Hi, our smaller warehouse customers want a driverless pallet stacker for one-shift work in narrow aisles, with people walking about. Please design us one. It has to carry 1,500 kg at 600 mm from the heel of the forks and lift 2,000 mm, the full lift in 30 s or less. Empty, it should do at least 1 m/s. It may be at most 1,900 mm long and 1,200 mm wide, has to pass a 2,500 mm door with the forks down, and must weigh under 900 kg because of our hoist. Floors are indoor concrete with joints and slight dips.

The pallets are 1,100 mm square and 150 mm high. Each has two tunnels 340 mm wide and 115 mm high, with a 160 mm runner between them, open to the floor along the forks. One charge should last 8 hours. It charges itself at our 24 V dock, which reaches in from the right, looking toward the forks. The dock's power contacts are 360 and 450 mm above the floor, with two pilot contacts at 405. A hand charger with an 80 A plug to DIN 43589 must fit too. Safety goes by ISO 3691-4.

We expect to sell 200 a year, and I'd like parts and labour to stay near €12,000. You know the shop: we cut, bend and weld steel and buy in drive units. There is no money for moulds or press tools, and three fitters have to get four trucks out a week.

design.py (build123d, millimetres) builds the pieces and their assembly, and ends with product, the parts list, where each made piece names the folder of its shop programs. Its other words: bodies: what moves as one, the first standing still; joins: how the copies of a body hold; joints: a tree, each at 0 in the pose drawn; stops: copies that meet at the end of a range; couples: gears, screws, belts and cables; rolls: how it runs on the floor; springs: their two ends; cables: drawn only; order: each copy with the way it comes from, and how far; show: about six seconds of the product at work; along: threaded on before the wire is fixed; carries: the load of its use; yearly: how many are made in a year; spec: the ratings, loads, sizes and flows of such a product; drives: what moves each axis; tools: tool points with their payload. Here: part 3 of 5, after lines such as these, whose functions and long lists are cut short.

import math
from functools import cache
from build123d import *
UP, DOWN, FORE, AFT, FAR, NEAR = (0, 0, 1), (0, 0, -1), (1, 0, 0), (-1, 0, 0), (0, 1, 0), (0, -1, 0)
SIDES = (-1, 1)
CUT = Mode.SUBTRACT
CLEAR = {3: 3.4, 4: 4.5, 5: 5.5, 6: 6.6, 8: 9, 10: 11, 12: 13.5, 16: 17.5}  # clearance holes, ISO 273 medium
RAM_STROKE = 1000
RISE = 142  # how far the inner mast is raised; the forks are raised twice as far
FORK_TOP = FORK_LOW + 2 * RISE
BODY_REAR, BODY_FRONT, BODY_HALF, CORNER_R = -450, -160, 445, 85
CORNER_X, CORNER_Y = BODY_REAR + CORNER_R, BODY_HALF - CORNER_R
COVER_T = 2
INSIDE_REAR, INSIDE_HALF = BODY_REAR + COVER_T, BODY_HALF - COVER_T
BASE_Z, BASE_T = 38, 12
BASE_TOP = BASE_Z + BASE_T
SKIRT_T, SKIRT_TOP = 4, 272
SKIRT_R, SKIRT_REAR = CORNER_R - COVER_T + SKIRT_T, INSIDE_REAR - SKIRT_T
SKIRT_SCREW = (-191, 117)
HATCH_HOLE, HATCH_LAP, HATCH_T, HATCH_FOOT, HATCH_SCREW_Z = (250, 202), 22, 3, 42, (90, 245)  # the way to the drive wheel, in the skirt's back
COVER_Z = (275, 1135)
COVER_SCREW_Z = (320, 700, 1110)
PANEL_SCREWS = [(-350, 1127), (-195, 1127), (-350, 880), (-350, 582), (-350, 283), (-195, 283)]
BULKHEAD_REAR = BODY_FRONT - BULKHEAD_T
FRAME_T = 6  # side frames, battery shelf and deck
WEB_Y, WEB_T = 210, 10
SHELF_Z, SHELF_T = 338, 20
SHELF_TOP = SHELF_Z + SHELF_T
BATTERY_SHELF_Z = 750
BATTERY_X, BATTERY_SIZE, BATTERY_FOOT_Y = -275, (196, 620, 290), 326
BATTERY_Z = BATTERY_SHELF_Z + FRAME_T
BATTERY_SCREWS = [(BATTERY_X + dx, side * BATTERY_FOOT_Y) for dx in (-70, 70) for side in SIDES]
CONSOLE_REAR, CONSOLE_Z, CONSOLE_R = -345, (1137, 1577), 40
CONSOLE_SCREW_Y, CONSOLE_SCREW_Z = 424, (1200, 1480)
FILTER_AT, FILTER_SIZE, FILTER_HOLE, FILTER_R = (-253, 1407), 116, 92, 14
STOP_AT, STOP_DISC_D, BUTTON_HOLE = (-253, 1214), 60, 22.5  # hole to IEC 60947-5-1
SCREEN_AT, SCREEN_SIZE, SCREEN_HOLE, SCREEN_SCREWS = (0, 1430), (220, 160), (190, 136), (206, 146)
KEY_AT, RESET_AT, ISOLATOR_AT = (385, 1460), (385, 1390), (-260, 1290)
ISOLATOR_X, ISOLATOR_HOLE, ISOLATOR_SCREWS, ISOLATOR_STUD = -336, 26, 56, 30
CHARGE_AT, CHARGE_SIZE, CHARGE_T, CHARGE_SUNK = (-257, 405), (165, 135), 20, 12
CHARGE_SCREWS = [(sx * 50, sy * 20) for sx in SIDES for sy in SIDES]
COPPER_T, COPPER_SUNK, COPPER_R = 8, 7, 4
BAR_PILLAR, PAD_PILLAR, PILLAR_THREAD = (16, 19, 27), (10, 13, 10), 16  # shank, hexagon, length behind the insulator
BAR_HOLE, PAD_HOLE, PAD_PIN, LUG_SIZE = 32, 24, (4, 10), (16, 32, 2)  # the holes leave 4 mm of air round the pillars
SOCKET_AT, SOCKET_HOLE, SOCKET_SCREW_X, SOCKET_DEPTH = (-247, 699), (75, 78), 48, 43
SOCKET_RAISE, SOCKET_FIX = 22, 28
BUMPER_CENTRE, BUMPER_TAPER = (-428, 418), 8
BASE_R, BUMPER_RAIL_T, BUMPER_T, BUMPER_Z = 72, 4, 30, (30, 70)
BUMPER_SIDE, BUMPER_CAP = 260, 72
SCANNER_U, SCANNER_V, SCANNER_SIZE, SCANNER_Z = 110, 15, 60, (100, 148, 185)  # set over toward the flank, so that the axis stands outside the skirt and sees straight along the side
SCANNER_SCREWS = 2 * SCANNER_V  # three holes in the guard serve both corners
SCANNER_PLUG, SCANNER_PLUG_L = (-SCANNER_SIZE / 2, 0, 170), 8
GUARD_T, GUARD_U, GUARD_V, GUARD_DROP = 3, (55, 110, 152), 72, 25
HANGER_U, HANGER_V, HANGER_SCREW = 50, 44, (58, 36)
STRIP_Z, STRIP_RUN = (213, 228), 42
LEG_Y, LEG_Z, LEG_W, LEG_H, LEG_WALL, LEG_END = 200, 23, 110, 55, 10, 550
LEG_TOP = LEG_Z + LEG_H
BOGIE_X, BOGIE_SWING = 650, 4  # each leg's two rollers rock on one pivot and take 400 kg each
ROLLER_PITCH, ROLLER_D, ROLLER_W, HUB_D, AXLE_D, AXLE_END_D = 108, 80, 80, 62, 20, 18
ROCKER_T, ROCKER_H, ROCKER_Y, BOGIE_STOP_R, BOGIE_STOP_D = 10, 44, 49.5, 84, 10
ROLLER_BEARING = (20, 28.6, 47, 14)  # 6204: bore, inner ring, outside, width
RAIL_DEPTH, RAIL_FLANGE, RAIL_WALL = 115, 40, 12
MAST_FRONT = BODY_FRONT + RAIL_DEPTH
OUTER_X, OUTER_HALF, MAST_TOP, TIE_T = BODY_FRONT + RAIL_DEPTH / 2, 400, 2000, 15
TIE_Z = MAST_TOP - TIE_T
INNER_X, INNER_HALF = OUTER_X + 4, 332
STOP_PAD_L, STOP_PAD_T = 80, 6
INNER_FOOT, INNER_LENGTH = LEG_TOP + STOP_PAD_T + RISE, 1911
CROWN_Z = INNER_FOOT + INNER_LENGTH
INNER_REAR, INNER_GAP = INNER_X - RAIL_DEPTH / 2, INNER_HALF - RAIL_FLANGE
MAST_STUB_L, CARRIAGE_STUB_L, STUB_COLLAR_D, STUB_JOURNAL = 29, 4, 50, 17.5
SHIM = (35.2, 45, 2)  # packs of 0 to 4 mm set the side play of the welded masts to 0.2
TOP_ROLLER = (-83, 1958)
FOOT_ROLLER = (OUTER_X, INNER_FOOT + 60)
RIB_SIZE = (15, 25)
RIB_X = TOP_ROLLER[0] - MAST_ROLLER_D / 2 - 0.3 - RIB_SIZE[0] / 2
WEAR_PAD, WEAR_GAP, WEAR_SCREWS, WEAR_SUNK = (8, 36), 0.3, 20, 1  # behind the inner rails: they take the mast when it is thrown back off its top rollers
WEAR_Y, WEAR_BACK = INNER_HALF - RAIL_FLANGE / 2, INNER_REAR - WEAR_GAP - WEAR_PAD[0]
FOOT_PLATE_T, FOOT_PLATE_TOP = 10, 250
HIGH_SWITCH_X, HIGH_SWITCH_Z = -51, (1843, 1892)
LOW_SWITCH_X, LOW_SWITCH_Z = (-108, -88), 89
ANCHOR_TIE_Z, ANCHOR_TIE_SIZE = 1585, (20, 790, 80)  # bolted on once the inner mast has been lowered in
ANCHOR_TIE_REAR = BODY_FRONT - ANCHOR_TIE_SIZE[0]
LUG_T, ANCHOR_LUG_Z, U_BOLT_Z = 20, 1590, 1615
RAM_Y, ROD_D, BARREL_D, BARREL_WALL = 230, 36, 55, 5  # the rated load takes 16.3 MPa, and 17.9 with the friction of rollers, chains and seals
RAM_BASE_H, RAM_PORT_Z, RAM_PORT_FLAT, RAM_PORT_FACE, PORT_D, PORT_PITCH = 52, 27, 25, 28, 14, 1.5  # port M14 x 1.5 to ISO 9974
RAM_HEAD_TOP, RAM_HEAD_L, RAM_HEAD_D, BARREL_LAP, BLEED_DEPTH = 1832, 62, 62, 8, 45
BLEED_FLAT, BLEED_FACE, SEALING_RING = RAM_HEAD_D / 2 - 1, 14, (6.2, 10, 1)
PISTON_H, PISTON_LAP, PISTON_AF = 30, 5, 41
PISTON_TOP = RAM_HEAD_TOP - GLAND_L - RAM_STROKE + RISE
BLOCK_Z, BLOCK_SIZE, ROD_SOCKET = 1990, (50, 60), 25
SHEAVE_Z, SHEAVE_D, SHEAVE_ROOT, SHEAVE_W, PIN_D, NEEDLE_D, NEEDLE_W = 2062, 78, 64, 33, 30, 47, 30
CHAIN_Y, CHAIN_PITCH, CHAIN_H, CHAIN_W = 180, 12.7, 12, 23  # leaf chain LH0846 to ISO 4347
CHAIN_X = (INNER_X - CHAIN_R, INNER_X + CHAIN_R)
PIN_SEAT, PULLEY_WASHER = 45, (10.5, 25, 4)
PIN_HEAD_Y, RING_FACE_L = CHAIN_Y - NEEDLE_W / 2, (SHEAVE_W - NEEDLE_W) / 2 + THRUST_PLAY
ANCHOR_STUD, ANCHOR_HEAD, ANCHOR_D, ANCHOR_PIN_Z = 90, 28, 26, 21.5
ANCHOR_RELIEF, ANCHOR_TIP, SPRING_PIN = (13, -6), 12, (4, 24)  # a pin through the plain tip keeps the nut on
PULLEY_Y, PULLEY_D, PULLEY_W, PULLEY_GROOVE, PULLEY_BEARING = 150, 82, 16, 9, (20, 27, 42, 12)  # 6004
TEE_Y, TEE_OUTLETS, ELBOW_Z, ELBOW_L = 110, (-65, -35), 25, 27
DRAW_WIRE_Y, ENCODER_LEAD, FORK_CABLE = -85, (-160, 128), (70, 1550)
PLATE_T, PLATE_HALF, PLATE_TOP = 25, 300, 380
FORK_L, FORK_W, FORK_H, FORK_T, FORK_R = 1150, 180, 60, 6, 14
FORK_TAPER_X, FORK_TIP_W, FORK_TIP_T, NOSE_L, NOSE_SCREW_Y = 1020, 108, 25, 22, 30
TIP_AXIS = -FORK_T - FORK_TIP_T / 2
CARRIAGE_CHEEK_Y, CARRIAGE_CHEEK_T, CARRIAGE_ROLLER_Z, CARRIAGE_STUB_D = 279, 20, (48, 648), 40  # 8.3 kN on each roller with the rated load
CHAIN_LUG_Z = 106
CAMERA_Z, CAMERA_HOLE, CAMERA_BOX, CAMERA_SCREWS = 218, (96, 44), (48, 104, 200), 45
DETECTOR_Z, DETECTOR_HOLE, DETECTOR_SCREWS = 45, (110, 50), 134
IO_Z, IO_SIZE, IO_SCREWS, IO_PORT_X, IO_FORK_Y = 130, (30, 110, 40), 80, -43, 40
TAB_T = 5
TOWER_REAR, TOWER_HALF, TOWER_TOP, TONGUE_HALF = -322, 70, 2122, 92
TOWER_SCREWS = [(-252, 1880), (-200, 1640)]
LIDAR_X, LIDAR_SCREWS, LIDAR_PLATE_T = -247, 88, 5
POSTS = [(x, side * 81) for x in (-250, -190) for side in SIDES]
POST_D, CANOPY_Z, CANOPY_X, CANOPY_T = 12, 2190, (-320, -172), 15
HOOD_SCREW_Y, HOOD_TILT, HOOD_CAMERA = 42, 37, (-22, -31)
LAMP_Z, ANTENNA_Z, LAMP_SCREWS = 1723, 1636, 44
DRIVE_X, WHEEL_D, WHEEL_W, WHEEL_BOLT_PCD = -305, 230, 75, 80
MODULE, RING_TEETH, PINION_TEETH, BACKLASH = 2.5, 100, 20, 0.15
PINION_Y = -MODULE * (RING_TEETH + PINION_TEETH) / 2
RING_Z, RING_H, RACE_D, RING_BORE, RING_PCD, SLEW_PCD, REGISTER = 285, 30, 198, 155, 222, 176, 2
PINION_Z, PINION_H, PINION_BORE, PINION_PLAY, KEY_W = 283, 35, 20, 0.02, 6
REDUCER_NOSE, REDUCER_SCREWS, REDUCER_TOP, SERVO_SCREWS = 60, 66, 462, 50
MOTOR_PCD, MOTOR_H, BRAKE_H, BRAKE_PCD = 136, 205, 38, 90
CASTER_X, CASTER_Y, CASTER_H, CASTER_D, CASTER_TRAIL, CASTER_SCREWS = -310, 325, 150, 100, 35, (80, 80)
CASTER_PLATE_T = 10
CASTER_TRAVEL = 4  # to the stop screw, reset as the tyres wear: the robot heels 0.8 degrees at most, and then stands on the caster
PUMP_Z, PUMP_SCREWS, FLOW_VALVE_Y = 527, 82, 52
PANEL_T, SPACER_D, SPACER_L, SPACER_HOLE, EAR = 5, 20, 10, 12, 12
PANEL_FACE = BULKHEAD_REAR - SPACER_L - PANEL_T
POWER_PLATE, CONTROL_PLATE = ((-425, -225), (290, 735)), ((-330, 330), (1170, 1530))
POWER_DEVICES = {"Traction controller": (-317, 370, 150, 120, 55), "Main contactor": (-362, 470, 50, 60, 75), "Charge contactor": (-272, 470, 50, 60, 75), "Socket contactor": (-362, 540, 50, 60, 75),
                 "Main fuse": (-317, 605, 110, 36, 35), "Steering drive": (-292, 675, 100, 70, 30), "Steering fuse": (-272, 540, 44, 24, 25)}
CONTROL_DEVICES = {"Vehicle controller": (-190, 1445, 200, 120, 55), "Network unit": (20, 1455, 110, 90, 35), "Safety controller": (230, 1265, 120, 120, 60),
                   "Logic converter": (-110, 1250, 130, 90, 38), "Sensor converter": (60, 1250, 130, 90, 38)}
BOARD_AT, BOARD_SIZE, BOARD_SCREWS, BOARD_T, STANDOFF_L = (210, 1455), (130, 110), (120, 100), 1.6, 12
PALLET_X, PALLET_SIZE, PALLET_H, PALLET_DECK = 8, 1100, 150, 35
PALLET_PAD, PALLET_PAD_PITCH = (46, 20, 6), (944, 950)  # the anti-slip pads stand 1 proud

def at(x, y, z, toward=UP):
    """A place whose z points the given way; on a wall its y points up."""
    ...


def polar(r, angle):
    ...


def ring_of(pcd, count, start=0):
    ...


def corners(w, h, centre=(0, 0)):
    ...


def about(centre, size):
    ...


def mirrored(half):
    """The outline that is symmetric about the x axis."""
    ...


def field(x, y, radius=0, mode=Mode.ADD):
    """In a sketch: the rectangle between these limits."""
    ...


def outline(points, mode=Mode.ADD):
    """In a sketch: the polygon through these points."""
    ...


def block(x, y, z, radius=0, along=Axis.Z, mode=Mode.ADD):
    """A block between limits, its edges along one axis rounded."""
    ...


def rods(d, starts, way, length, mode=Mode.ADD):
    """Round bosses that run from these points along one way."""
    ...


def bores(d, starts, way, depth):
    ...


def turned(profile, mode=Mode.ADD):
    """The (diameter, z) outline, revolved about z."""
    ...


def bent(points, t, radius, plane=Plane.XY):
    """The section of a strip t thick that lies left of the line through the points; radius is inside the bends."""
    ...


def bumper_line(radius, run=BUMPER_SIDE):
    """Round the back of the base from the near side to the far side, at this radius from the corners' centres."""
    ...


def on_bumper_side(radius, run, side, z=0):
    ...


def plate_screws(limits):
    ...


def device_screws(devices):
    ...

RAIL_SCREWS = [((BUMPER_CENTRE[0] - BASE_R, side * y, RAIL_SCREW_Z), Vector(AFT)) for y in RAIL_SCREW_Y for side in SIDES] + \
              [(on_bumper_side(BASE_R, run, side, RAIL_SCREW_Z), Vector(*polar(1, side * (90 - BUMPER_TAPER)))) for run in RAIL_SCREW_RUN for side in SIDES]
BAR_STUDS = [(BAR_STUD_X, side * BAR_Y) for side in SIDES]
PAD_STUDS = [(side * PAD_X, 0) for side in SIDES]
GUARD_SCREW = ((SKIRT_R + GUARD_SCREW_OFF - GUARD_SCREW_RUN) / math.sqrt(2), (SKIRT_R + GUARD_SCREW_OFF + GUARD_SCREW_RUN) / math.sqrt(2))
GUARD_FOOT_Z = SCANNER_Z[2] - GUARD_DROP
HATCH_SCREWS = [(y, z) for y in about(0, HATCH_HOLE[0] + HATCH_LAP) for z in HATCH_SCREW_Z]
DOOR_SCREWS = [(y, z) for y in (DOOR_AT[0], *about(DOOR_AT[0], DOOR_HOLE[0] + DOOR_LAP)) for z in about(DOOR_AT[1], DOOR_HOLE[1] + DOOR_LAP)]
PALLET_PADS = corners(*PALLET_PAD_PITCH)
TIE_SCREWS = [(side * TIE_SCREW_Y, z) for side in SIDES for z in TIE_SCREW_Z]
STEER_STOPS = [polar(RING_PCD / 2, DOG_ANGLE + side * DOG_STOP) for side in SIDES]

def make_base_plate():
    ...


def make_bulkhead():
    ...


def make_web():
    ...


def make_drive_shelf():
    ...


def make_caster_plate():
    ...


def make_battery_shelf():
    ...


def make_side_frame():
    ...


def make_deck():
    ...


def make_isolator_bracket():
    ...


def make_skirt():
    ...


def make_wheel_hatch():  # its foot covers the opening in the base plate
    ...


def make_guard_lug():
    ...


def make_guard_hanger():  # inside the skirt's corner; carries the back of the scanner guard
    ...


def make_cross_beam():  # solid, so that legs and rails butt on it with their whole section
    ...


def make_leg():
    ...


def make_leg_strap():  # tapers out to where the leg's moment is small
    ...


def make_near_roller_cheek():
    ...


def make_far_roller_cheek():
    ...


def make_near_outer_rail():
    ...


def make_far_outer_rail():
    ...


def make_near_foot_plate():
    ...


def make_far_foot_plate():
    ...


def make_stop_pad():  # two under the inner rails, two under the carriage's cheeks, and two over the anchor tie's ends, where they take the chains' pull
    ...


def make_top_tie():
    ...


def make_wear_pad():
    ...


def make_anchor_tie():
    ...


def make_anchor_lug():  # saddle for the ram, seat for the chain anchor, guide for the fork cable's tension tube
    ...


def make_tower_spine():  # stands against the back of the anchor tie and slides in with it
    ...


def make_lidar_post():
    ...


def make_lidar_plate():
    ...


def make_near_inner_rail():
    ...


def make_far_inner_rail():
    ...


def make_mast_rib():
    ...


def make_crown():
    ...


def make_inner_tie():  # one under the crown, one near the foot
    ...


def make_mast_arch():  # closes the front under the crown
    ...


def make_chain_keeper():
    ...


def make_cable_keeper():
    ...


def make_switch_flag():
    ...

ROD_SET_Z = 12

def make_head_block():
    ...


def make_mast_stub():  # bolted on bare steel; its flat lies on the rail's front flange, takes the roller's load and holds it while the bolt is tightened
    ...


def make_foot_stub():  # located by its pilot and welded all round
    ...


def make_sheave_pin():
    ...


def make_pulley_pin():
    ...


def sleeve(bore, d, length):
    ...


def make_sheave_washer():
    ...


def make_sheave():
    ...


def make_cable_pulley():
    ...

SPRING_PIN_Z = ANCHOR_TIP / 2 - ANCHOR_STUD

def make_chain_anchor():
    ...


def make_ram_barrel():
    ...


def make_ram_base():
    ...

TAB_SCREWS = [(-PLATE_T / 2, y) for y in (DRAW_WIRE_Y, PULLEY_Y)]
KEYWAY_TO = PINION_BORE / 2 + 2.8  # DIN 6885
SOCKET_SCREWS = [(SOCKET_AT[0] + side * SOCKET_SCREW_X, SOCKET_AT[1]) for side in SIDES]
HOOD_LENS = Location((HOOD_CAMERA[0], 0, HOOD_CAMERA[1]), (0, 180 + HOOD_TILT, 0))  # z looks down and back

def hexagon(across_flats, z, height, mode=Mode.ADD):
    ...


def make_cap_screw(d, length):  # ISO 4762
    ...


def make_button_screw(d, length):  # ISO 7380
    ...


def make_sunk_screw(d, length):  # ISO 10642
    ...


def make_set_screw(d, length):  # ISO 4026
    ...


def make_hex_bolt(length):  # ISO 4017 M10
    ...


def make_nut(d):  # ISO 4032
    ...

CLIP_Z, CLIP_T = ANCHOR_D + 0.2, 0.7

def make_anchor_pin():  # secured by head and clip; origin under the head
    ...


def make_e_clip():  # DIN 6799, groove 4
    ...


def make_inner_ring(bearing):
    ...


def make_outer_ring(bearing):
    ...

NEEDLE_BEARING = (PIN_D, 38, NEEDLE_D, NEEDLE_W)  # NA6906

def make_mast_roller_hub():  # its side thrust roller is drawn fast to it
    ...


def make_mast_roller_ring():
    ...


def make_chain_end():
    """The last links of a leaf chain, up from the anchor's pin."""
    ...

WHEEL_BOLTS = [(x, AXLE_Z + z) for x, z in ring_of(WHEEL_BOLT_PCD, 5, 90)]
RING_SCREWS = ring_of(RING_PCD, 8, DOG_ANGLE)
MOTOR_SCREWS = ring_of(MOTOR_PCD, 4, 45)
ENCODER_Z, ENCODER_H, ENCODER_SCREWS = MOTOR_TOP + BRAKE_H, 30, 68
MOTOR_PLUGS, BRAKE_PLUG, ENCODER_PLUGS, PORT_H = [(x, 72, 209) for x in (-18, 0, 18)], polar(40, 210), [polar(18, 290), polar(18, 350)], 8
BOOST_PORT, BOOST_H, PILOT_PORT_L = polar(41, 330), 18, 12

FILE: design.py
def make_reducer_output():
    shoulder = PINION_Z + PINION_H
    with BuildPart() as shaft:
        turned([(0, PINION_Z + 18), (6, PINION_Z + 18), (6, PINION_Z + 1), (PINION_BORE, PINION_Z + 1), (PINION_BORE, shoulder), (28, shoulder), (28, SHELF_TOP + 43.9), (0, SHELF_TOP + 43.9)])
        block((5, KEYWAY_TO - 0.3), about(0, KEY_W - 0.02), (PINION_Z + 4, shoulder - 3))
    return shaft.part


def make_reducer_input():
    with BuildPart() as hub:
        rods(24, [(0, 0, REDUCER_TOP - 2)], DOWN, 57.9)
        bores(14, [(0, 0, REDUCER_TOP)], DOWN, 31)
        block((0, 9.2), (-2.5, 2.5), (REDUCER_TOP - 31, REDUCER_TOP), mode=CUT)
    return hub.part


SERVO_L = 120


def make_servo_stator():
    with BuildPart() as servo:
        block(about(0, 60), about(0, 60), (0, 8), 4)
        with BuildSketch(Plane.XY.offset(8)) as section:
            Rectangle(60, 60)
            chamfer(section.vertices(), 17)
        extrude(amount=SERVO_L - 8)
        rods(14, [(0, -30, SERVO_L - 12)], NEAR, 12)
        bores(14.2, [(0, 0, 0)], UP, 20)
        bores(35, [(0, 0, 20)], UP, 70)
        bores(CLEAR[4], [(x, y, 0) for x, y in corners(SERVO_SCREWS, SERVO_SCREWS)], UP, 8)
    return servo.part


def make_servo_rotor():
    with BuildPart() as rotor:
        turned([(0, -30), (14, -30), (14, 20.5), (34, 20.5), (34, 89.5), (0, 89.5)])
        block((0, 9), (-2.5, 2.5), (-28, -8))
    return rotor.part

def make_barrel_sensor(sunk, length):
    """An M12 x 1 sensor; its face is this far below the origin."""
    with BuildPart() as sensor:
        rods(12, [(0, 0, -sunk)], UP, length)
        hexagon(17, 0, 4)
    return sensor.part


def make_caster_mount():
    with BuildPart() as mount:
        block(about(0, CASTER_SCREWS[0] + 24), about(0, CASTER_SCREWS[1] + 24), (CASTER_H - 10, CASTER_H), 10)
        rods(24, [(0, 0, CASTER_H - 10)], DOWN, 20)
        bores(CLEAR[8], [(x, y, CASTER_H) for x, y in corners(*CASTER_SCREWS)], DOWN, 10)
    return mount.part


def make_caster_fork():
    top, axle, tail = CASTER_H - 10.2, CASTER_D / 2, 101
    with BuildPart() as fork:
        rods(72, [(0, 0, top)], DOWN, 14)
        with BuildSketch(Plane.XZ):
            outline([(-36, top - 14), (40, top - 14), (40, 95), (16 - CASTER_TRAIL, axle - 14), (-16 - CASTER_TRAIL, axle - 14)])
        extrude(amount=26, both=True)
        block((-90, 60), (-20, 20), (0, top - 26), mode=CUT)
        rods(26, [(32, 0, top - 26)], DOWN, 24)  # the spring
        rods(10, [(32, 0, top - 50)], DOWN, 14)
        with BuildSketch(Plane.XY.offset(top - 50)), Locations((32, 0)):  # the nut that sets its preload
            RegularPolygon(8, 6, major_radius=False)
        extrude(amount=-8)
        block((40, 60), (-26, 26), (tail - 6, tail))  # the tail of the wheel's arm, and over it the stop screw in its lug
        block((36, 60), (-9, 9), (top - 26, top - 14))
        rods(10, [(52, 0, tail + CASTER_TRAVEL)], UP, 26)
        rods(15, [(-CASTER_TRAIL, -28, axle)], FAR, 56)
        bores(24.2, [(0, 0, top)], DOWN, 21)
    return fork.part


def make_caster_wheel():
    with BuildPart() as wheel:
        turned(mirrored([(15.2, 19.8), (34, 19.8), (34, 12), (72, 12), (76, 18), (CASTER_D - 6, 18), (CASTER_D, 14)]))
    return wheel.part


def make_valve_block():
    """Origin: between the two M10 holes; the block stands out along y."""
    with BuildPart() as manifold:
        block((-65, 65), (0, 132), (-19, 19), 3)
        rods(22, [(-65, y, 0) for y in (40, 92)], AFT, 26)  # relief and check valves
        rods(20, [(40, 132, 0)], FAR, 14)  # pressure port G3/8
        rods(14, [(0, 132, 0)], FAR, PILOT_PORT_L)  # gauge port on the rams' side of the check valve, with a 0.5 mm restrictor
        bores(10, [(x, 0, 0) for x in about(0, PUMP_SCREWS)], FAR, 18)
    return manifold.part


def make_oil_tank():
    with BuildPart() as tank:
        block((-120, 120), (1, 136), (-257, -54))
        fillet(tank.edges(), 14)
        rods(120, [(0, 68, -54)], UP, 35)
        rods(30, [(95, 108, -54)], UP, 20)
        for x in (-45, 45):
            block(about(x, 46), (132, 136), (-218, -90), 6, Axis.Y, CUT)
    return tank.part


CONTACTOR_STUDS, MOTOR_PLUS, MOTOR_MINUS = [(x, 150, 134) for x in (-12, 12)], (12, 134, 155), (-70, 68, 155)
PRESSURE_SENSOR_L = 44


def make_pump_motor():
    with BuildPart() as motor:
        with Locations((0, 68, 19)):
            Cylinder(56, 170, align=(Align.CENTER, Align.CENTER, Align.MIN))
        chamfer(motor.edges().group_by(Axis.Z)[-1], 8)
        block((-24, 24), (120, 172), (60, 120), 8)  # start contactor
        rods(10, CONTACTOR_STUDS, DOWN, 14)
        rods(10, [MOTOR_PLUS], NEAR, 16)
        rods(10, [MOTOR_MINUS], FORE, 16)
    return motor.part


def make_motor_link():  # from the start contactor's second stud to the motor's plus
    (x, y, z), (_, face, height) = CONTACTOR_STUDS[1], MOTOR_PLUS
    with BuildPart() as link:
        extrude(bent([(face, height + 8), (face, z), (y + 8, z)], 2.5, 2.5, Plane.YZ.offset(x)), 8, both=True)
    return link.part


def make_pressure_sensor():
    with BuildPart() as sensor:
        turned([(0, 0), (19, 0), (19, 34), (12, 34), (12, PRESSURE_SENSOR_L), (0, PRESSURE_SENSOR_L)])
        hexagon(22, 0, 10)
    return sensor.part


def make_solenoid_valve():
    with BuildPart() as valve:
        block((65, 110), (22, 58), (-17, 17), 4, Axis.X)
        rods(22, [(110, 40, 0)], FORE, 14)
        block((74, 102), (26, 54), (17, 45), 3)
    return valve.part


# ======== Electrical units and sensors

PORT_ROW = 20
PORTS = {  # the rows of sockets, from the bottom
    "Traction controller": (("minus", "socket", "charge", "plus", "pump", "steering"), ("CAN", "torque off", "key", "logic out", "encoder"), ("U", "V", "W")),
    "Main contactor": (("out", "in"), ("coil", "mirror")),
    "Charge contactor": (("plate", "battery"), ("coil",)),
    "Socket contactor": (("socket", "battery"), ("coil", "pilot")),
    "Main fuse": (("charge", "drives", "logic", "socket", "in"),),
    "Steering drive": (("supply", "left", "home", "right", "CAN out"), ("servo", "logic", "safety", "CAN in")),
    "Steering fuse": (("in", "out"),),
    "Vehicle controller": (("far strip", "flow valve", "pressure", "battery", "height", "CAN", "pad 1", "pad 2", "dock"), ("coil board", "safety", "network", "supply", "lamp", "alarm", "near strip", "low", "high")),
    "Network unit": (("safety", "supply", "screen", "vehicle"), ("forks", "lidar", "camera", "antenna")),
    "Safety controller": (("far scanner", "encoder", "steering", "traction", "near scanner"), ("far stop", "socket", "contactor", "bumper", "near stop"), ("reset", "relay B", "relay A", "supply", "network", "vehicle"),
                          ("lift relay", "brake relay", "height")),
    "Logic converter": (("sensors", "drives", "minus", "plus"), ("key", "coil board", "safety", "vehicle")),
    "Sensor converter": (("far fan", "network", "in", "near fan"),),
}


def device_ports(name):
    _, _, w, h, depth = {**POWER_DEVICES, **CONTROL_DEVICES}[name]
    return {port: (w * ((k + 0.5) / len(row) - 0.5), 14 - h / 2 + PORT_ROW * n, depth + PORT_H) for n, row in enumerate(PORTS[name]) for k, port in enumerate(row)}


def make_device(name):
    _, _, w, h, depth = {**POWER_DEVICES, **CONTROL_DEVICES}[name]
    rows = PORT_ROW * len(PORTS[name])
    with BuildPart() as case:
        block(about(0, w + 2 * EAR), (-12, 12), (0, 4), 3)
        block(about(0, w), about(0, h), (0, depth), 5)
        rods(11, device_ports(name).values(), DOWN, PORT_H)
        if h >= 90:
            with BuildSketch(Plane.XY.offset(depth)):
                with Locations((0, rows / 2)), GridLocations(14, 0, w // 14 - 1, 1):
                    Rectangle(8, h - rows - 16)
            extrude(amount=-8, mode=CUT)
        bores(CLEAR[5], [(x, 0, 0) for x in about(0, w + EAR)], UP, 4)
    return case.part


IO_BOTTOM, IO_TOP = about(IO_Z, IO_SIZE[2] + 2 * PORT_H)
IO_TRUNK = (IO_PORT_X, IO_SIZE[1] / 2 + PORT_H, IO_Z)


def make_fork_module():
    depth, width, height = IO_SIZE
    with BuildPart() as module:
        block((-PLATE_T - depth, -PLATE_T), about(0, width), about(IO_Z, height), 4, Axis.X)
        rods(12, [(IO_PORT_X, k * IO_FORK_Y, IO_BOTTOM) for k in (-1, 0, 1)], UP, PORT_H)
        rods(12, [(IO_PORT_X, 0, IO_TOP)], DOWN, PORT_H)
        rods(12, [IO_TRUNK], NEAR, PORT_H)
        bores(CLEAR[5], [(-PLATE_T, y, IO_Z) for y in about(0, IO_SCREWS)], AFT, depth)
    return module.part


BATTERY_POSTS = {"plus": -242, "minus": -160, "logic minus": -100, "BMS": -40, "pump minus": 240}
BATTERY_POST_X, BATTERY_POST_H = ISOLATOR_X + ISOLATOR_STUD - BATTERY_X, 14


def make_battery():
    depth, width, height = BATTERY_SIZE
    with BuildPart() as battery:
        block(about(0, depth), about(0, width), (0, height), 8)
        block(about(0, depth - 24), about(0, 2 * BATTERY_FOOT_Y + 28), (0, 5), 6)
        rods(22, [(BATTERY_POST_X, y, height) for y in BATTERY_POSTS.values()], UP, BATTERY_POST_H)
        bores(CLEAR[6], [(x - BATTERY_X, y, 0) for x, y in BATTERY_SCREWS], UP, 5)
    return battery.part


def make_scanner_body():
    with BuildPart() as body:
        block(about(0, SCANNER_SIZE), about(0, SCANNER_SIZE), SCANNER_Z[1:], 4)
        block((SCANNER_SIZE / 2 - 1, SCANNER_SIZE), (-22, 22), (SCANNER_Z[1] + 6, SCANNER_Z[1] + 24), mode=CUT)
        rods(12, [SCANNER_PLUG], AFT, SCANNER_PLUG_L)
        bores(4, [(0, y, SCANNER_Z[2]) for y in about(0, SCANNER_SCREWS)], DOWN, 10)
    return body.part


def make_scanner_window():
    with BuildPart() as window:
        turned([(0, SCANNER_Z[0]), (42, SCANNER_Z[0]), (46, SCANNER_Z[0] + 3), (52, SCANNER_Z[1]), (0, SCANNER_Z[1])])
    return window.part


def make_light_strip():
    line = [(-SKIRT_R, STRIP_RUN), (-SKIRT_R, -SKIRT_R), (STRIP_RUN, -SKIRT_R)][::-1]
    with BuildPart() as strip:
        extrude(bent(line, 4, SKIRT_R, Plane.XY.offset(STRIP_Z[0])), STRIP_Z[1] - STRIP_Z[0])
    return strip.part


def bumper_section(plane, grow=0):
    """The switch edge across; its back lies on the plane's y axis."""
    height = BUMPER_Z[1] - BUMPER_Z[0] + 2 * grow
    with BuildSketch(plane) as section:
        field((0, BUMPER_T + grow), about(0, height))
        fillet(section.vertices().group_by(Axis.X)[-1], 15)
    return section.sketch


def make_bumper():
    radius, z = BASE_R + BUMPER_RAIL_T, sum(BUMPER_Z) / 2
    with BuildPart() as bumper:
        with BuildLine(Plane.XY.offset(z)) as path:
            FilletPolyline(*bumper_line(radius, BUMPER_SIDE - BUMPER_CAP), radius=radius)
        start = Plane(on_bumper_side(radius, BUMPER_SIDE - BUMPER_CAP, -1, z), x_dir=(*polar(1, BUMPER_TAPER - 90), 0), z_dir=(*polar(-1, BUMPER_TAPER), 0))
        sweep(bumper_section(start), path.wire())
    return bumper.part


def make_bumper_cap():
    with BuildPart() as cap:
        extrude(bumper_section(Plane.XZ, 1), BUMPER_CAP / 2, both=True)
    return cap.part


def make_filter_grille():
    half, wall = FILTER_HOLE / 2 - 0.2, 1.5
    with BuildPart() as grille:
        block(about(0, FILTER_SIZE), about(0, FILTER_SIZE), (0, 8), 2)
        block((-half, half), (-half, half), (-14, 0))
        with BuildSketch(Plane.XY.offset(8)):
            with Locations((0, 3)), GridLocations(0, 8.4, 1, 12):
                Rectangle(FILTER_SIZE, 4)
        extrude(amount=-5, mode=CUT)
        block((wall - half, half - wall), (wall - half, half - wall), (-14, 3), FILTER_R, mode=CUT)
        with BuildSketch(Plane.XZ):
            for side in SIDES:
                outline([(side * half, -COVER_T - 0.1), (side * (half + 0.8), -COVER_T - 0.1), (side * half, -8)])
        extrude(amount=6, both=True)
    return grille.part


def make_filter_mat():
    with BuildPart() as mat:
        block(about(0, FILTER_HOLE - 3.4), about(0, FILTER_HOLE - 3.4), (-5, 3), FILTER_R)
    return mat.part


def make_fan():
    with BuildPart() as fan:
        block((-45, 45), (-45, 45), (-39, -14), 5)
        bores(84, [(0, 0, -14)], DOWN, 22)
        for x, y in corners(44, 44):
            block(about(x, 34), about(y, 34), (-39, -36), 8, mode=CUT)
        rods(34, [(0, 0, -39)], UP, 22)
        with Locations((0, 0, -25)), PolarLocations(28, 7):
            Box(24, 16, 1.5, rotation=(35, 0, 0))
    return fan.part


BUTTON_BUSH = 14


def make_stop_button():
    with BuildPart() as button:
        turned([(0, -BUTTON_BUSH), (22, -BUTTON_BUSH), (22, 1), (29, 1), (29, 12), (24, 12), (24, 18), (40, 19), (40, 28), (34, 32), (18, 34), (0, 34.5)])
    return button.part


def make_panel_button(key):
    with BuildPart() as button:
        turned([(0, -BUTTON_BUSH), (22, -BUTTON_BUSH), (22, 0), (29, 0), (29, 8), (22, 10), (0, 10)])
        if key:
            block((-1.5, 1.5), (-10, 10), (10, 30), 4, Axis.X)
    return button.part


def make_contact_block():
    with BuildPart() as contacts:
        rods(30, [(0, 0, 0)], DOWN, 14)
        block((-15, 15), (-20, 20), (-42, -14), 2)
        bores(22, [(0, 0, 0)], DOWN, 14)
    return contacts.part


def make_isolator():  # origin on its bracket; the knob stands through the door
    with BuildPart() as switch:
        block(about(0, ISOLATOR_SCREWS + 16), (-32, 32), (-48, 0), 6)
        rods(22, [(0, 0, 0)], UP, 40)
        rods(10, [(x, -32, -ISOLATOR_STUD) for x in (-18, 18)], NEAR, 12)
        bores(5, [(x, 0, 0) for x in about(0, ISOLATOR_SCREWS)], DOWN, 12)
    return switch.part


def make_touch_screen():
    with BuildPart() as screen:
        block(about(0, SCREEN_SIZE[0]), about(0, SCREEN_SIZE[1]), (0, 5), 6)
        block(about(0, SCREEN_HOLE[0] - 2), about(0, SCREEN_HOLE[1] - 2), (-30, 0), 3)
        block((-77, 77), (-45, 45), (4, 5), mode=CUT)
        bores(CLEAR[4], [(x, y, 0) for x, y in corners(*SCREEN_SCREWS)], UP, 5)
    return screen.part


def make_charge_socket():  # DIN 43589, 80 A; origin on the bracket's back wall
    with BuildPart() as socket:
        with BuildSketch():
            SlotOverall(68, 28)
        extrude(amount=SOCKET_DEPTH - 2)
        block((-20, 20), (-11, 11), (-30, 0), 6)
        with BuildSketch(Plane.XY.offset(SOCKET_DEPTH - 2)):
            SlotOverall(62, 22)
        extrude(amount=-26, mode=CUT)
        bores(4, [(side * SOCKET_FIX, 0, 0) for side in SIDES], UP, 10)
    return socket.part


def make_socket_pins():
    with BuildPart() as pins:
        block((-22, 22), (-5, 8), (15, 17))
        rods(9, [(-18, 0, 17), (18, 0, 17)], UP, 21)
        rods(5, [(0, 5, 17)], UP, 19)
    return pins.part


def make_cased_unit(size, radius, screws=0, thread=4):
    """A small sensor or lamp that stands on z = 0, with two tapped holes in its back."""
    with BuildPart() as unit:
        block(about(0, size[0]), about(0, size[1]), (0, size[2]), radius)
        if screws:
            bores(thread, [(x, 0, 0) for x in about(0, screws)], UP, 8)
    return unit.part


def make_obstacle_camera():
    with BuildPart() as camera:
        block((-12, 12), (-35, 35), (-15.7, -0.5), 3)
        bores(12, [(0, y, -0.5) for y in (-20, 20)], DOWN, 1)
        for side in SIDES:
            bores(3, [(0, side * 35, -8)], (0, -side, 0), 8)
    return camera.part


def make_pallet_switch():
    with BuildPart() as switch:
        block((-PLATE_T - 4, -PLATE_T), about(0, DETECTOR_SCREWS + 14), (-15, 15), 3, Axis.X)
        block((-PLATE_T - 24, -6), (-40, 40), (-20, 20), 3, Axis.X)
        bores(CLEAR[5], [(-PLATE_T, y, 0) for y in about(0, DETECTOR_SCREWS)], AFT, 4)
    return switch.part


def make_pallet_flap():
    with BuildPart() as flap:
        with BuildSketch(Plane.XZ):
            outline([(-6, 21), (-2, 21), (PALLET_X, -12), (PALLET_X, -21), (-6, -21)])
        extrude(amount=51, both=True)
    return flap.part


LIDAR_BASE_H = 26


def make_lidar_base():
    with BuildPart() as base:
        block(about(0, 104), about(0, 104), (0, 6), 8)
        rods(98, [(0, 0, 6)], UP, LIDAR_BASE_H - 6)
        rods(20, [(0, 0, 0)], DOWN, 12)
        bores(CLEAR[5], [(x, y, 0) for x, y in corners(LIDAR_SCREWS, LIDAR_SCREWS)], UP, 6)
    return base.part


def make_lidar_window():
    with BuildPart() as window:
        turned([(0, 0), (90, 0), (94, 30), (86, 35), (0, 35)])
    return window.part


def make_pallet():
    """Three runners, open underneath along the forks; origin under the middle."""
    half, room = PALLET_SIZE / 2, PALLET_H - PALLET_DECK
    rows = range(-500, 501, 50)
    ribbed = [(180 + 62 * k, 58) for k in range(4)]
    framed = [(66, 56), (128, 24), (416, 24), (472, 46), (513, 16)]
    with BuildPart() as pallet:
        with BuildSketch():
            RectangleRounded(PALLET_SIZE, PALLET_SIZE, 28)
        extrude(amount=PALLET_H)
        for side in SIDES:
            block((-half, half), (side * 80, side * 420), (-20, room), 10, Axis.X, CUT)
            block((side * 146, side * 398), (-half, half), (22, room), 10, Axis.Y, CUT)
        with BuildSketch(Plane.XY.offset(PALLET_H)):
            for columns, width in ((ribbed, 46), (framed, 38)):
                for x, length in columns:
                    with Locations(*((side * x, y) for side in SIDES for y in rows)):
                        Rectangle(length, width)
            with Locations(*((0, y) for y in rows)):
                Rectangle(56, 38)
        extrude(amount=8 - PALLET_H, mode=CUT)
        rim = [(side * (half - 14), y, PALLET_H) for side in SIDES for y in range(-400, 401, 100)]
        rim += [(k * x, side * (half - 15), PALLET_H) for side in SIDES for k in SIDES for x in (55, 128, 416, 465, 510)]
        bores(11, rim, DOWN, 20)
        for x in (-446, -106, 106, 446):  # the ends of the steel tubes' channels
            for side in SIDES:
                block(about(x, 12), (side * half, side * (half - 12)), (PALLET_H - 28, PALLET_H - 5), mode=CUT)
        with BuildSketch(Plane.XY.offset(PALLET_H)):  # the seams over the channels, and the ticks along them
            for x in (-442, -105, 105, 442):
                field(about(x, 2), (-half, half))
                with Locations(*((x, y) for y in rows)):
                    Rectangle(10, 3)
        extrude(amount=-2, mode=CUT)
        for x, y in PALLET_PADS:
            block(about(x, PALLET_PAD[0]), about(y, PALLET_PAD[1]), (PALLET_H + 1 - PALLET_PAD[2], PALLET_H), mode=CUT)
    return pallet.part


def make_pallet_pad():
    with BuildPart() as pad:
        with BuildSketch():
            Rectangle(*PALLET_PAD[:2])
        extrude(amount=-PALLET_PAD[2])
    return pad.part


# ======== Where the copies stand, near side first

def both(x, y, z):
    return [Pos(x, side * y, z) for side in SIDES]


def facing(x, y, z, way=1):
    """A pair whose z points outward (1) or inward (-1)."""
    return [at(x, side * y, z, (0, side * way, 0)) for side in SIDES]


def flipped(z):
    """A flat piece drawn for the far side, and the same one turned over for the near side."""
    return [Pos(0, 0, z) * Rot(180, 0, 0), Pos(0, 0, z)]


DRIVE = Pos(DRIVE_X, 0, 0)
PINION = DRIVE * Pos(0, PINION_Y, 0)
PINION_TURN = Rot(0, 0, 180 / PINION_TEETH)
CARRIAGE = Pos(0, 0, FORK_TOP)
PALLET = CARRIAGE * Pos(PALLET_X + PALLET_SIZE / 2, 0, PALLET_DECK - PALLET_H)
PUMP = Pos(DRIVE_X, WEB_Y + WEB_T / 2, PUMP_Z)
CHARGE = at(CHARGE_AT[0], -BODY_HALF, CHARGE_AT[1], NEAR)
SOCKET = at(SOCKET_AT[0], SOCKET_DEPTH - INSIDE_HALF, SOCKET_AT[1] + SOCKET_RAISE, NEAR)
HOOD = Pos(TOWER_REAR, 0, TIE_Z + TIE_T / 2)
LIDAR = Pos(LIDAR_X, 0, TOWER_TOP + LIDAR_PLATE_T)
BOARD = at(PANEL_FACE + PANEL_T - STANDOFF_L, *BOARD_AT, AFT)
WALL_X, DOOR_X = CONSOLE_REAR - COVER_T, CONSOLE_REAR - 2 * COVER_T
SCREEN, ISOLATOR = at(DOOR_X, *SCREEN_AT, AFT), at(ISOLATOR_X, *ISOLATOR_AT, AFT)
PRESSURE_SENSOR = PUMP * at(-40, 132, 0, FAR)
TENSION, WASHER_M12 = Pos(CHAIN_X[0], PULLEY_Y, ANCHOR_LUG_Z), (13, 24, 2.5)
CORNERS = [Pos(CORNER_X, side * CORNER_Y, 0) * Rot(0, 0, side * 135) for side in SIDES]
SCANNERS = [corner * Pos(SCANNER_U, -side * SCANNER_V, 0) for corner, side in zip(CORNERS, SIDES)]
CASTERS = both(CASTER_X, CASTER_Y, 0)
FORKS = both(0, LEG_Y, FORK_TOP)
RAM_FEET = [Pos(INNER_X, side * RAM_Y, LEG_TOP) * Rot(0, 0, 90 + 90 * side) for side in SIDES]
RAM_HEADS = both(INNER_X, RAM_Y, RAM_HEAD_TOP)
HEAD_BLOCKS = [Pos(INNER_X, side * RAM_Y, BLOCK_Z) * Rot(0, 0, 90 - 90 * side) for side in SIDES]
BURST_VALVES = [foot * at(0, RAM_PORT_FLAT, RAM_PORT_Z, FAR) for foot in RAM_FEET]
SHEAVES = facing(INNER_X, CHAIN_Y, SHEAVE_Z)
PULLEY = at(INNER_X, PULLEY_Y, SHEAVE_Z, FAR)
PULLEY_RING = PULLEY * Pos(0, 0, 1 - PULLEY_W / 2)
BOGIES = both(BOGIE_X, LEG_Y, ROLLER_D / 2)
ROCKERS = [bogie * Pos(0, side * ROCKER_Y, 0) for bogie in BOGIES for side in SIDES]
LOAD_ROLLERS = [bogie * at(x, 0, 0, FAR) for bogie in BOGIES for x in about(0, ROLLER_PITCH)]
ROLLER_BEARINGS = [roller * Rot(turn, 0, 0) * Pos(0, 0, ROLLER_W / 2 - ROLLER_BEARING[3]) for roller in LOAD_ROLLERS for turn in (0, 180)]
TOP_STUBS = [place * Rot(0, 0, 90 - 90 * side) for place, side in zip(facing(TOP_ROLLER[0], OUTER_HALF - RAIL_WALL, TOP_ROLLER[1], -1), SIDES)]
FOOT_STUBS = facing(FOOT_ROLLER[0], INNER_HALF, FOOT_ROLLER[1])
WEAR_PADS = [at(WEAR_BACK, side * WEAR_Y, TIE_Z + TIE_T / 2, FORE) for side in SIDES]
TIE_PADS = [at(BODY_FRONT, side * (OUTER_HALF - RAIL_FLANGE / 2), ANCHOR_TIE_Z + ANCHOR_TIE_SIZE[2] + STOP_PAD_L / 2, AFT) * Rot(0, 0, 90) for side in SIDES]
CARRIAGE_STUBS = [place for z in CARRIAGE_ROLLER_Z for place in facing(INNER_X, CARRIAGE_CHEEK_Y + CARRIAGE_CHEEK_T / 2, FORK_TOP + z)]
MAST_ROLLERS = [stub * Pos(0, 0, MAST_STUB_L) for stub in TOP_STUBS + FOOT_STUBS] + [stub * Pos(0, 0, CARRIAGE_STUB_L) for stub in CARRIAGE_STUBS]
ANCHOR_LUGS_Z = (ANCHOR_LUG_Z, FORK_TOP + CHAIN_LUG_Z)
ANCHOR_STAND = 55  # from the lug's underside to the anchor's shoulder
ANCHORS = [place for x, z in zip(CHAIN_X, ANCHOR_LUGS_Z) for place in both(x, CHAIN_Y, z + ANCHOR_STAND)]
ANCHOR_PIN = at(0, -ANCHOR_D / 2, ANCHOR_PIN_Z, FAR)
BUTTONS = facing(STOP_AT[0], BODY_HALF, STOP_AT[1]) + [at(WALL_X, *place, AFT) for place in (KEY_AT, RESET_AT)]
FILTERS = facing(FILTER_AT[0], BODY_HALF, FILTER_AT[1])
DEVICES = {name: at(PANEL_FACE, y, z, AFT) for name, (y, z, *_) in {**POWER_DEVICES, **CONTROL_DEVICES}.items()}
PLATE_POSTS = plate_screws(POWER_PLATE) + plate_screws(CONTROL_PLATE)
HIGH_SWITCH = at(HIGH_SWITCH_X, RAIL_FLANGE - OUTER_HALF, sum(HIGH_SWITCH_Z) / 2, FAR) * Rot(0, 0, 90)
LOW_SWITCH = at(sum(LOW_SWITCH_X) / 2, RAIL_WALL - OUTER_HALF, LOW_SWITCH_Z, FAR)
HIGH_SWITCH_PITCH, LOW_SWITCH_PITCH = HIGH_SWITCH_Z[1] - HIGH_SWITCH_Z[0], LOW_SWITCH_X[1] - LOW_SWITCH_X[0]
CAMERA_BACK = -PLATE_T - CAMERA_BOX[0]
BUMPER_CAPS = [Pos(*on_bumper_side(BASE_R + BUMPER_RAIL_T, BUMPER_SIDE - BUMPER_CAP / 2, side, sum(BUMPER_Z) / 2)) * Rot(0, 0, side * (90 - BUMPER_TAPER)) for side in SIDES]
INSULATOR_SEATS, WASHER_M6 = [CHARGE * Pos(x, y, CHARGE_T - CHARGE_SUNK) for x, y in CHARGE_SCREWS], (6.4, 12, 1.6)
BAR_LUGS, LUG_WASHER = [CHARGE * at(x, y, -BAR_PILLAR[2], DOWN) * Rot(0, 0, 180) for x, y in BAR_STUDS], (8.4, 18, 2)
GUARD_LUGS = [corner * Pos(GUARD_SCREW[0], side * GUARD_SCREW[1], GUARD_FOOT_Z) * Rot(0, 0, side * 45) for corner in CORNERS for side in SIDES]

# name: (standard, size, length, places)
SCREWS = {
    "Panel screw, thread lock": ("ISO7380", 5, 8, [place for x, z in PANEL_SCREWS for place in facing(x, BODY_HALF, z)]),
    "Cover screw, thread lock": ("ISO7380", 5, 10, [at(BODY_REAR, side * WEB_Y, z, AFT) for side in SIDES for z in COVER_SCREW_Z]),
    "Tower screw, thread lock": ("ISO7380", 5, 10, [place for x, z in TOWER_SCREWS for place in facing(x, TOWER_HALF, z)]),
    "Guard screw, thread lock": ("ISO7380", 5, 10, [lug * Pos(0, 0, GUARD_T) for lug in GUARD_LUGS]),
    "Hanger screw, thread lock": ("ISO7380", 5, 10, [corner * at(u, v, SCANNER_Z[2], DOWN) for corner in CORNERS for u, v in mirrored([HANGER_SCREW])]),
    "Hatch screw, thread lock": ("ISO7380", 5, 8, [at(SKIRT_REAR - HATCH_T, y, z, AFT) for y, z in HATCH_SCREWS]),
    "Skirt screw, thread lock": ("ISO7380", 5, 8, facing(SKIRT_SCREW[0], INSIDE_HALF + SKIRT_T, SKIRT_SCREW[1])),  # the leads inside are tied to it
    "Door screw": ("ISO7380", 4, 8, [at(DOOR_X, y, z, AFT) for y, z in DOOR_SCREWS]),
    "Isolator screw, thread lock": ("ISO7380", 5, 16, [ISOLATOR * Pos(x, 0, FRAME_T) for x in about(0, ISOLATOR_SCREWS)]),
    "Console screw, thread lock": ("ISO4762", 6, 12, [at(BODY_FRONT, side * CONSOLE_SCREW_Y, z, FORE) for side in SIDES for z in CONSOLE_SCREW_Z]),
    "Rail screw": ("ISO10642", 5, 16, [at(*(Vector(place) + out * BUMPER_RAIL_T), out) for place, out in RAIL_SCREWS]),
    "Scanner screw": ("ISO7380", 4, 10, [scanner * Pos(0, y, SCANNER_Z[2] + GUARD_T) for scanner in SCANNERS for y in about(0, SCANNER_SCREWS)]),
    "Screen screw": ("ISO7380", 4, 10, [SCREEN * Pos(x, y, 5) for x, y in corners(*SCREEN_SCREWS)]),
    "Bracket screw, thread lock": ("ISO7380", 4, 8, [at(x, -BODY_HALF, z, NEAR) for x, z in SOCKET_SCREWS]),
    "Socket screw": ("ISO7380", 4, 8, [SOCKET * at(side * SOCKET_FIX, 0, -COVER_T, DOWN) for side in SIDES]),
    "Lamp screw": ("ISO7380", 4, 8, [at(TOWER_REAR + COVER_T, y, z, FORE) for z in (LAMP_Z, ANTENNA_Z) for y in about(0, LAMP_SCREWS)]),
    "Pallet camera screw": ("ISO7380", 4, 8, [at(CAMERA_BACK, y, FORK_TOP + CAMERA_Z, AFT) for y in about(0, CAMERA_SCREWS)]),
    "High switch screw": ("ISO4762", 4, 50, [at(HIGH_SWITCH_X, -OUTER_HALF, z, NEAR) for z in HIGH_SWITCH_Z]),
    "Low switch screw": ("ISO7380", 4, 30, [at(x, -OUTER_HALF - FOOT_PLATE_T, LOW_SWITCH_Z, NEAR) for x in LOW_SWITCH_X]),
    "Insulator screw, thread lock": ("ISO4762", 6, 20, [seat * Pos(0, 0, WASHER_M6[2]) for seat in INSULATOR_SEATS]),
    "Bar stud": ("ISO10642", 8, 20, [CHARGE * Pos(x, y, CHARGE_T - COPPER_SUNK + COPPER_T) for x, y in BAR_STUDS]),
    "Pad stud": ("ISO10642", 5, 20, [CHARGE * Pos(x, y, CHARGE_T - COPPER_SUNK + COPPER_T) for x, y in PAD_STUDS]),
    "Lug screw": ("ISO4762", 8, 16, [lug * Pos(0, 0, LUG_SIZE[2] + LUG_WASHER[2]) for lug in BAR_LUGS]),
    "Post screw": ("ISO4762", 6, 25, [at(x, y, TIE_Z, DOWN) for x, y in POSTS]),
    "Canopy screw": ("ISO4762", 6, 20, [Pos(x, y, CANOPY_Z + CANOPY_T - 7) for x, y in POSTS]),
    "Lidar screw": ("ISO4762", 5, 12, [LIDAR * Pos(x, y, 6) for x, y in corners(LIDAR_SCREWS, LIDAR_SCREWS)]),
    "Hood screw": ("ISO4762", 5, 16, [HOOD * at(-8, side * HOOD_SCREW_Y, 0, AFT) for side in SIDES]),
    "Obstacle camera screw": ("ISO4762", 3, 20, [HOOD * HOOD_LENS * at(0, side * 50, -8, (0, side, 0)) for side in SIDES]),
    "Nose screw": ("ISO4762", 5, 16, [fork * at(FORK_L + 8, side * NOSE_SCREW_Y, TIP_AXIS, FORE) for fork in FORKS for side in SIDES]),

    "Tab screw, thread lock": ("ISO4762", 6, 16, [CARRIAGE * Pos(x, y, PLATE_TOP + TAB_T) for x, y in TAB_SCREWS]),
    "Pallet switch screw": ("ISO4762", 5, 12, [CARRIAGE * at(-PLATE_T - 4, y, DETECTOR_Z, AFT) for y in about(0, DETECTOR_SCREWS)]),
    "Fork module screw": ("ISO4762", 5, 40, [CARRIAGE * at(-PLATE_T - IO_SIZE[0], y, IO_Z, AFT) for y in about(0, IO_SCREWS)]),
    "Draw-wire screw": ("ISO4762", 5, 12, [Pos(CHAIN_X[1] - 10, DRAW_WIRE_Y + dy, LEG_TOP + 4) for dy in (-48, 48)]),
    "Tee screw": ("ISO4762", 6, 16, [Pos(INNER_X + 22, TEE_Y + dy, LEG_TOP + 6) for dy in (-12, 12)]),
    "Bleed screw": ("ISO4762", 6, 8, [head * at(BLEED_FLAT + SEALING_RING[2], 0, -BLEED_DEPTH, FORE) for head in RAM_HEADS]),
    "Piston screw, thread lock": ("ISO4762", 12, 45, [at(INNER_X, side * RAM_Y, PISTON_TOP - PISTON_H, DOWN) for side in SIDES]),
    "Rod set screw, thread lock": ("ISO4026", 8, 10, [at(INNER_X - ROD_D / 2 - 10, side * RAM_Y, BLOCK_Z + ROD_SET_Z, AFT) for side in SIDES]),
    "Pin screw, thread lock": ("ISO4762", 10, 100, [at(INNER_X, 5 - PIN_HEAD_Y, SHEAVE_Z, FAR)]),
    "Pulley screw, thread lock": ("ISO4762", 10, 120, [PULLEY_RING * at(0, 0, -PULLEY_WASHER[2], DOWN)]),
    "Tie screw, thread lock": ("ISO10642", 12, 35, [at(ANCHOR_TIE_REAR, y, z, AFT) for y, z in TIE_SCREWS]),
    "Wear pad screw, thread lock": ("ISO10642", 4, 16, [pad * Pos(x, 0, WEAR_PAD[0] - WEAR_SUNK) for pad in WEAR_PADS for x in about(0, WEAR_SCREWS)]),
    "Caster screw, thread lock": ("ISO4762", 8, 20, [caster * at(x, y, CASTER_H - 10, DOWN) for caster in CASTERS for x, y in corners(*CASTER_SCREWS)]),
    "Battery screw, thread lock": ("ISO4762", 6, 12, [Pos(x, y, BATTERY_Z + 5) for x, y in BATTERY_SCREWS]),
    "Slewing screw, thread lock": ("ISO4762", 8, 35, [DRIVE * Pos(x, y, SHELF_TOP) for x, y in ring_of(SLEW_PCD, 8, 22.5)]),
    "Stop screw, thread lock": ("ISO4762", 12, 35, [DRIVE * Pos(x, y, SHELF_TOP) for x, y in STEER_STOPS]),
    "Gear screw, thread lock": ("ISO4762", 8, 35, [DRIVE * Pos(x, y, RING_Z + RING_H - 9) for x, y in RING_SCREWS[1:]]),
    "Dog screw, thread lock": ("ISO4762", 8, 50, [DRIVE * Pos(*RING_SCREWS[0], RING_Z + RING_H + 10)]),
    "Motor screw": ("ISO4762", 6, 20, [DRIVE * Pos(x, y, RING_Z + 12) for x, y in MOTOR_SCREWS]),
    "Brake screw": ("ISO4762", 5, 45, [DRIVE * Pos(x, y, ENCODER_Z) for x, y in ring_of(BRAKE_PCD, 3, 30)]),
    "Encoder screw": ("ISO4762", 3, 8, [DRIVE * Pos(x, 0, ENCODER_Z + 2) for x in about(0, ENCODER_SCREWS)]),
    "Reducer screw": ("ISO4762", 6, 25, [PINION * Pos(x, y, SHELF_TOP + 10) for x, y in corners(REDUCER_SCREWS, REDUCER_SCREWS)]),
    "Servo screw": ("ISO4762", 4, 16, [PINION * Pos(x, y, REDUCER_TOP + 8) for x, y in corners(SERVO_SCREWS, SERVO_SCREWS)]),
    "Pinion screw, thread lock": ("ISO4762", 6, 16, [PINION * at(0, 0, PINION_Z - 2, DOWN)]),
    "Wheel bolt, thread lock": ("ISO4762", 10, 25, [DRIVE * at(x, -8, z, NEAR) for x, z in WHEEL_BOLTS]),
    "Pump bolt, thread lock": ("ISO4017", 10, 25, [at(x, WEB_Y - WEB_T / 2, PUMP_Z, NEAR) for x in about(DRIVE_X, PUMP_SCREWS)]),
    "Plate screw": ("ISO4762", 6, 16, [at(PANEL_FACE, y, z, AFT) for y, z in PLATE_POSTS]),
    "Device screw": ("ISO4762", 5, 12, [at(PANEL_FACE - 4, y, z, AFT) for y, z in device_screws(POWER_DEVICES) + device_screws(CONTROL_DEVICES)]),
    "Board screw": ("ISO4762", 3, 8, [BOARD * Pos(x, y, BOARD_T) for x, y in corners(*BOARD_SCREWS)]),
}


def screws(name):
    standard, d, length, places = SCREWS[name]
    makers = {"ISO4762": make_cap_screw, "ISO7380": make_button_screw, "ISO10642": make_sunk_screw, "ISO4026": make_set_screw}
    return copies(make_hex_bolt(length) if standard == "ISO4017" else makers[standard](d, length), places)


def copies(piece, places, shift=Pos()):
    return [place * shift * piece for place in places]


if __name__ == "__main__":
    assembly = Compound(children=[
        Pos(OUTER_X, 0, LEG_Z + LEG_H / 2) * make_cross_beam(),  # Cross beam-1
        *copies(make_leg(), both(MAST_FRONT, LEG_Y, LEG_Z + LEG_H / 2)),  # Leg
        *copies(make_leg_strap(), both(0, LEG_Y, LEG_Z)),  # Leg strap
        *copies(make_near_roller_cheek(), both(0, LEG_Y, 0)),  # Near roller cheek
        *copies(make_far_roller_cheek(), both(0, LEG_Y, 0)),  # Far roller cheek
        Pos(OUTER_X, -OUTER_HALF, LEG_TOP) * make_near_outer_rail(),  # Near outer rail-1
        Pos(OUTER_X, OUTER_HALF, LEG_TOP) * make_far_outer_rail(),  # Far outer rail-1
        Pos(0, -OUTER_HALF - FOOT_PLATE_T / 2, 0) * make_near_foot_plate(),  # Near foot plate-1
        Pos(0, OUTER_HALF + FOOT_PLATE_T / 2, 0) * make_far_foot_plate(),  # Far foot plate-1
        *copies(make_stop_pad(), both(OUTER_X, INNER_HALF - RAIL_WALL / 2, LEG_TOP) + TIE_PADS + both(OUTER_X, CARRIAGE_CHEEK_Y, LEG_TOP)),  # Stop pad
        Pos(0, 0, BASE_Z) * make_base_plate(),  # Base plate-1
        Pos(BULKHEAD_REAR, 0, 0) * make_bulkhead(),  # Bulkhead-1
        *copies(make_web(), both(0, WEB_Y, 0)),  # Web
        DRIVE * Pos(0, 0, SHELF_Z) * make_drive_shelf(),  # Drive shelf-1
        *copies(make_caster_plate(), [CASTERS[0] * Pos(0, 0, CASTER_H + CASTER_PLATE_T) * Rot(180, 0, 0), CASTERS[1] * Pos(0, 0, CASTER_H)]),  # Caster plate
        Pos(0, 0, BASE_TOP) * make_skirt(),  # Skirt-1
        Pos() * make_wheel_hatch(),  # Wheel hatch-1
        *copies(make_guard_lug(), GUARD_LUGS),  # Guard lug
        *copies(make_guard_hanger(), CORNERS, Pos(0, 0, SCANNER_Z[2] + GUARD_T)),  # Guard hanger
        *copies(make_side_frame(), both(0, INSIDE_HALF - FRAME_T / 2, 0)),  # Side frame
        Pos(0, 0, BATTERY_SHELF_Z) * make_battery_shelf(),  # Battery shelf-1
        Pos(0, 0, COVER_Z[1]) * make_deck(),  # Deck-1
        Pos(ISOLATOR_X, 0, 0) * make_isolator_bracket(),  # Isolator bracket-1
        Pos(ANCHOR_TIE_REAR, 0, ANCHOR_TIE_Z) * make_anchor_tie(),  # Anchor tie-1
        *copies(make_anchor_lug(), flipped(ANCHOR_LUG_Z + LUG_T / 2)),  # Anchor lug
        Pos(0, 0, TIE_Z) * make_top_tie(),  # Top tie-1
        *copies(make_wear_pad(), WEAR_PADS),  # Wear pad
        Pos() * make_tower_spine(),  # Tower spine-1
        Pos(LIDAR_X, 0, MAST_TOP) * make_lidar_post(),  # Lidar post-1
        Pos(LIDAR_X, 0, TOWER_TOP) * make_lidar_plate(),  # Lidar plate-1
        Pos(INNER_X, -INNER_HALF, INNER_FOOT) * make_near_inner_rail(),  # Near inner rail-1
        Pos(INNER_X, INNER_HALF, INNER_FOOT) * make_far_inner_rail(),  # Far inner rail-1
        *copies(make_mast_rib(), both(RIB_X, INNER_HALF + RIB_SIZE[1] / 2, CROWN_Z)),  # Mast rib
        Pos(INNER_X, 0, CROWN_Z) * make_crown(),  # Crown-1
        *copies(make_inner_tie(), [Pos(INNER_REAR, 0, z) for z in (CROWN_Z, INNER_FOOT + 190)]),  # Inner tie
        Pos(INNER_REAR + RAIL_DEPTH - 3, 0, CROWN_Z) * make_mast_arch(),  # Mast arch-1
        *copies(make_chain_keeper(), both(INNER_X, CHAIN_Y, SHEAVE_Z)),  # Chain keeper
        Pos(INNER_X, PULLEY_Y, SHEAVE_Z) * make_cable_keeper(),  # Cable keeper-1
        *copies(make_head_block(), HEAD_BLOCKS),  # Head block
        Pos(HIGH_SWITCH_X, -INNER_HALF, sum(HIGH_SWITCH_Z) / 2 - RAM_STROKE + RISE) * make_switch_flag(),  # Switch flag-1
        *copies(make_mast_stub(), TOP_STUBS),  # Mast stub
        *copies(make_foot_stub(), FOOT_STUBS),  # Foot stub
        *copies(make_sunk_screw(16, 30), TOP_STUBS, at(0, 0, -RAIL_WALL, DOWN)),  # Stub bolt
        *copies(sleeve(*SHIM), MAST_ROLLERS, Pos(0, 0, -SHIM[2])),  # Roller shim
        *copies(make_mast_roller_hub(), MAST_ROLLERS),  # Mast roller hub
        *copies(make_mast_roller_ring(), MAST_ROLLERS),  # Mast roller
        at(INNER_X, -PIN_HEAD_Y, SHEAVE_Z, NEAR) * make_sheave_pin(),  # Sheave pin-1
        at(INNER_X, PIN_HEAD_Y, SHEAVE_Z, FAR) * make_pulley_pin(),  # Pulley pin-1
        *copies(make_sheave(), SHEAVES),  # Sheave
        *copies(make_inner_ring(NEEDLE_BEARING), SHEAVES, Pos(0, 0, -NEEDLE_W / 2)),  # Sheave bearing inner
        *copies(make_outer_ring(NEEDLE_BEARING), SHEAVES, Pos(0, 0, -NEEDLE_W / 2)),  # Sheave bearing outer
        *copies(make_sheave_washer(), SHEAVES, Pos(0, 0, NEEDLE_W / 2)),  # Sheave washer
        PULLEY * make_cable_pulley(),  # Cable pulley-1
        PULLEY_RING * make_inner_ring(PULLEY_BEARING),  # Pulley bearing inner-1
        PULLEY_RING * make_outer_ring(PULLEY_BEARING),  # Pulley bearing outer-1
        PULLEY_RING * Pos(0, 0, -PULLEY_WASHER[2]) * sleeve(*PULLEY_WASHER),  # Pulley washer-1
        *copies(make_chain_anchor(), ANCHORS),  # Chain anchor
        *copies(make_chain_end(), ANCHORS, Pos(0, 0, ANCHOR_PIN_Z)),  # Leaf chain end
        *copies(make_anchor_pin(), ANCHORS, ANCHOR_PIN),  # Anchor pin
        *copies(make_e_clip(), ANCHORS, ANCHOR_PIN * Pos(0, 0, CLIP_Z) * Rot(0, 0, 180)),  # Anchor clip
        *copies(make_nut(16), ANCHORS, Pos(0, 0, LUG_T - ANCHOR_STAND)),  # Anchor lock nut
        *copies(make_nut(16), ANCHORS, at(0, 0, -ANCHOR_STAND, DOWN)),  # Anchor nut
        *copies(sleeve(SPRING_PIN[0] - 1.6, *SPRING_PIN), ANCHORS, at(0, -SPRING_PIN[1] / 2, SPRING_PIN_Z, FAR)),  # Anchor spring pin
        *copies(make_ram_base(), RAM_FEET),  # Ram base
        *copies(make_ram_barrel(), RAM_FEET, Pos(0, 0, RAM_BASE_H)),  # Ram barrel
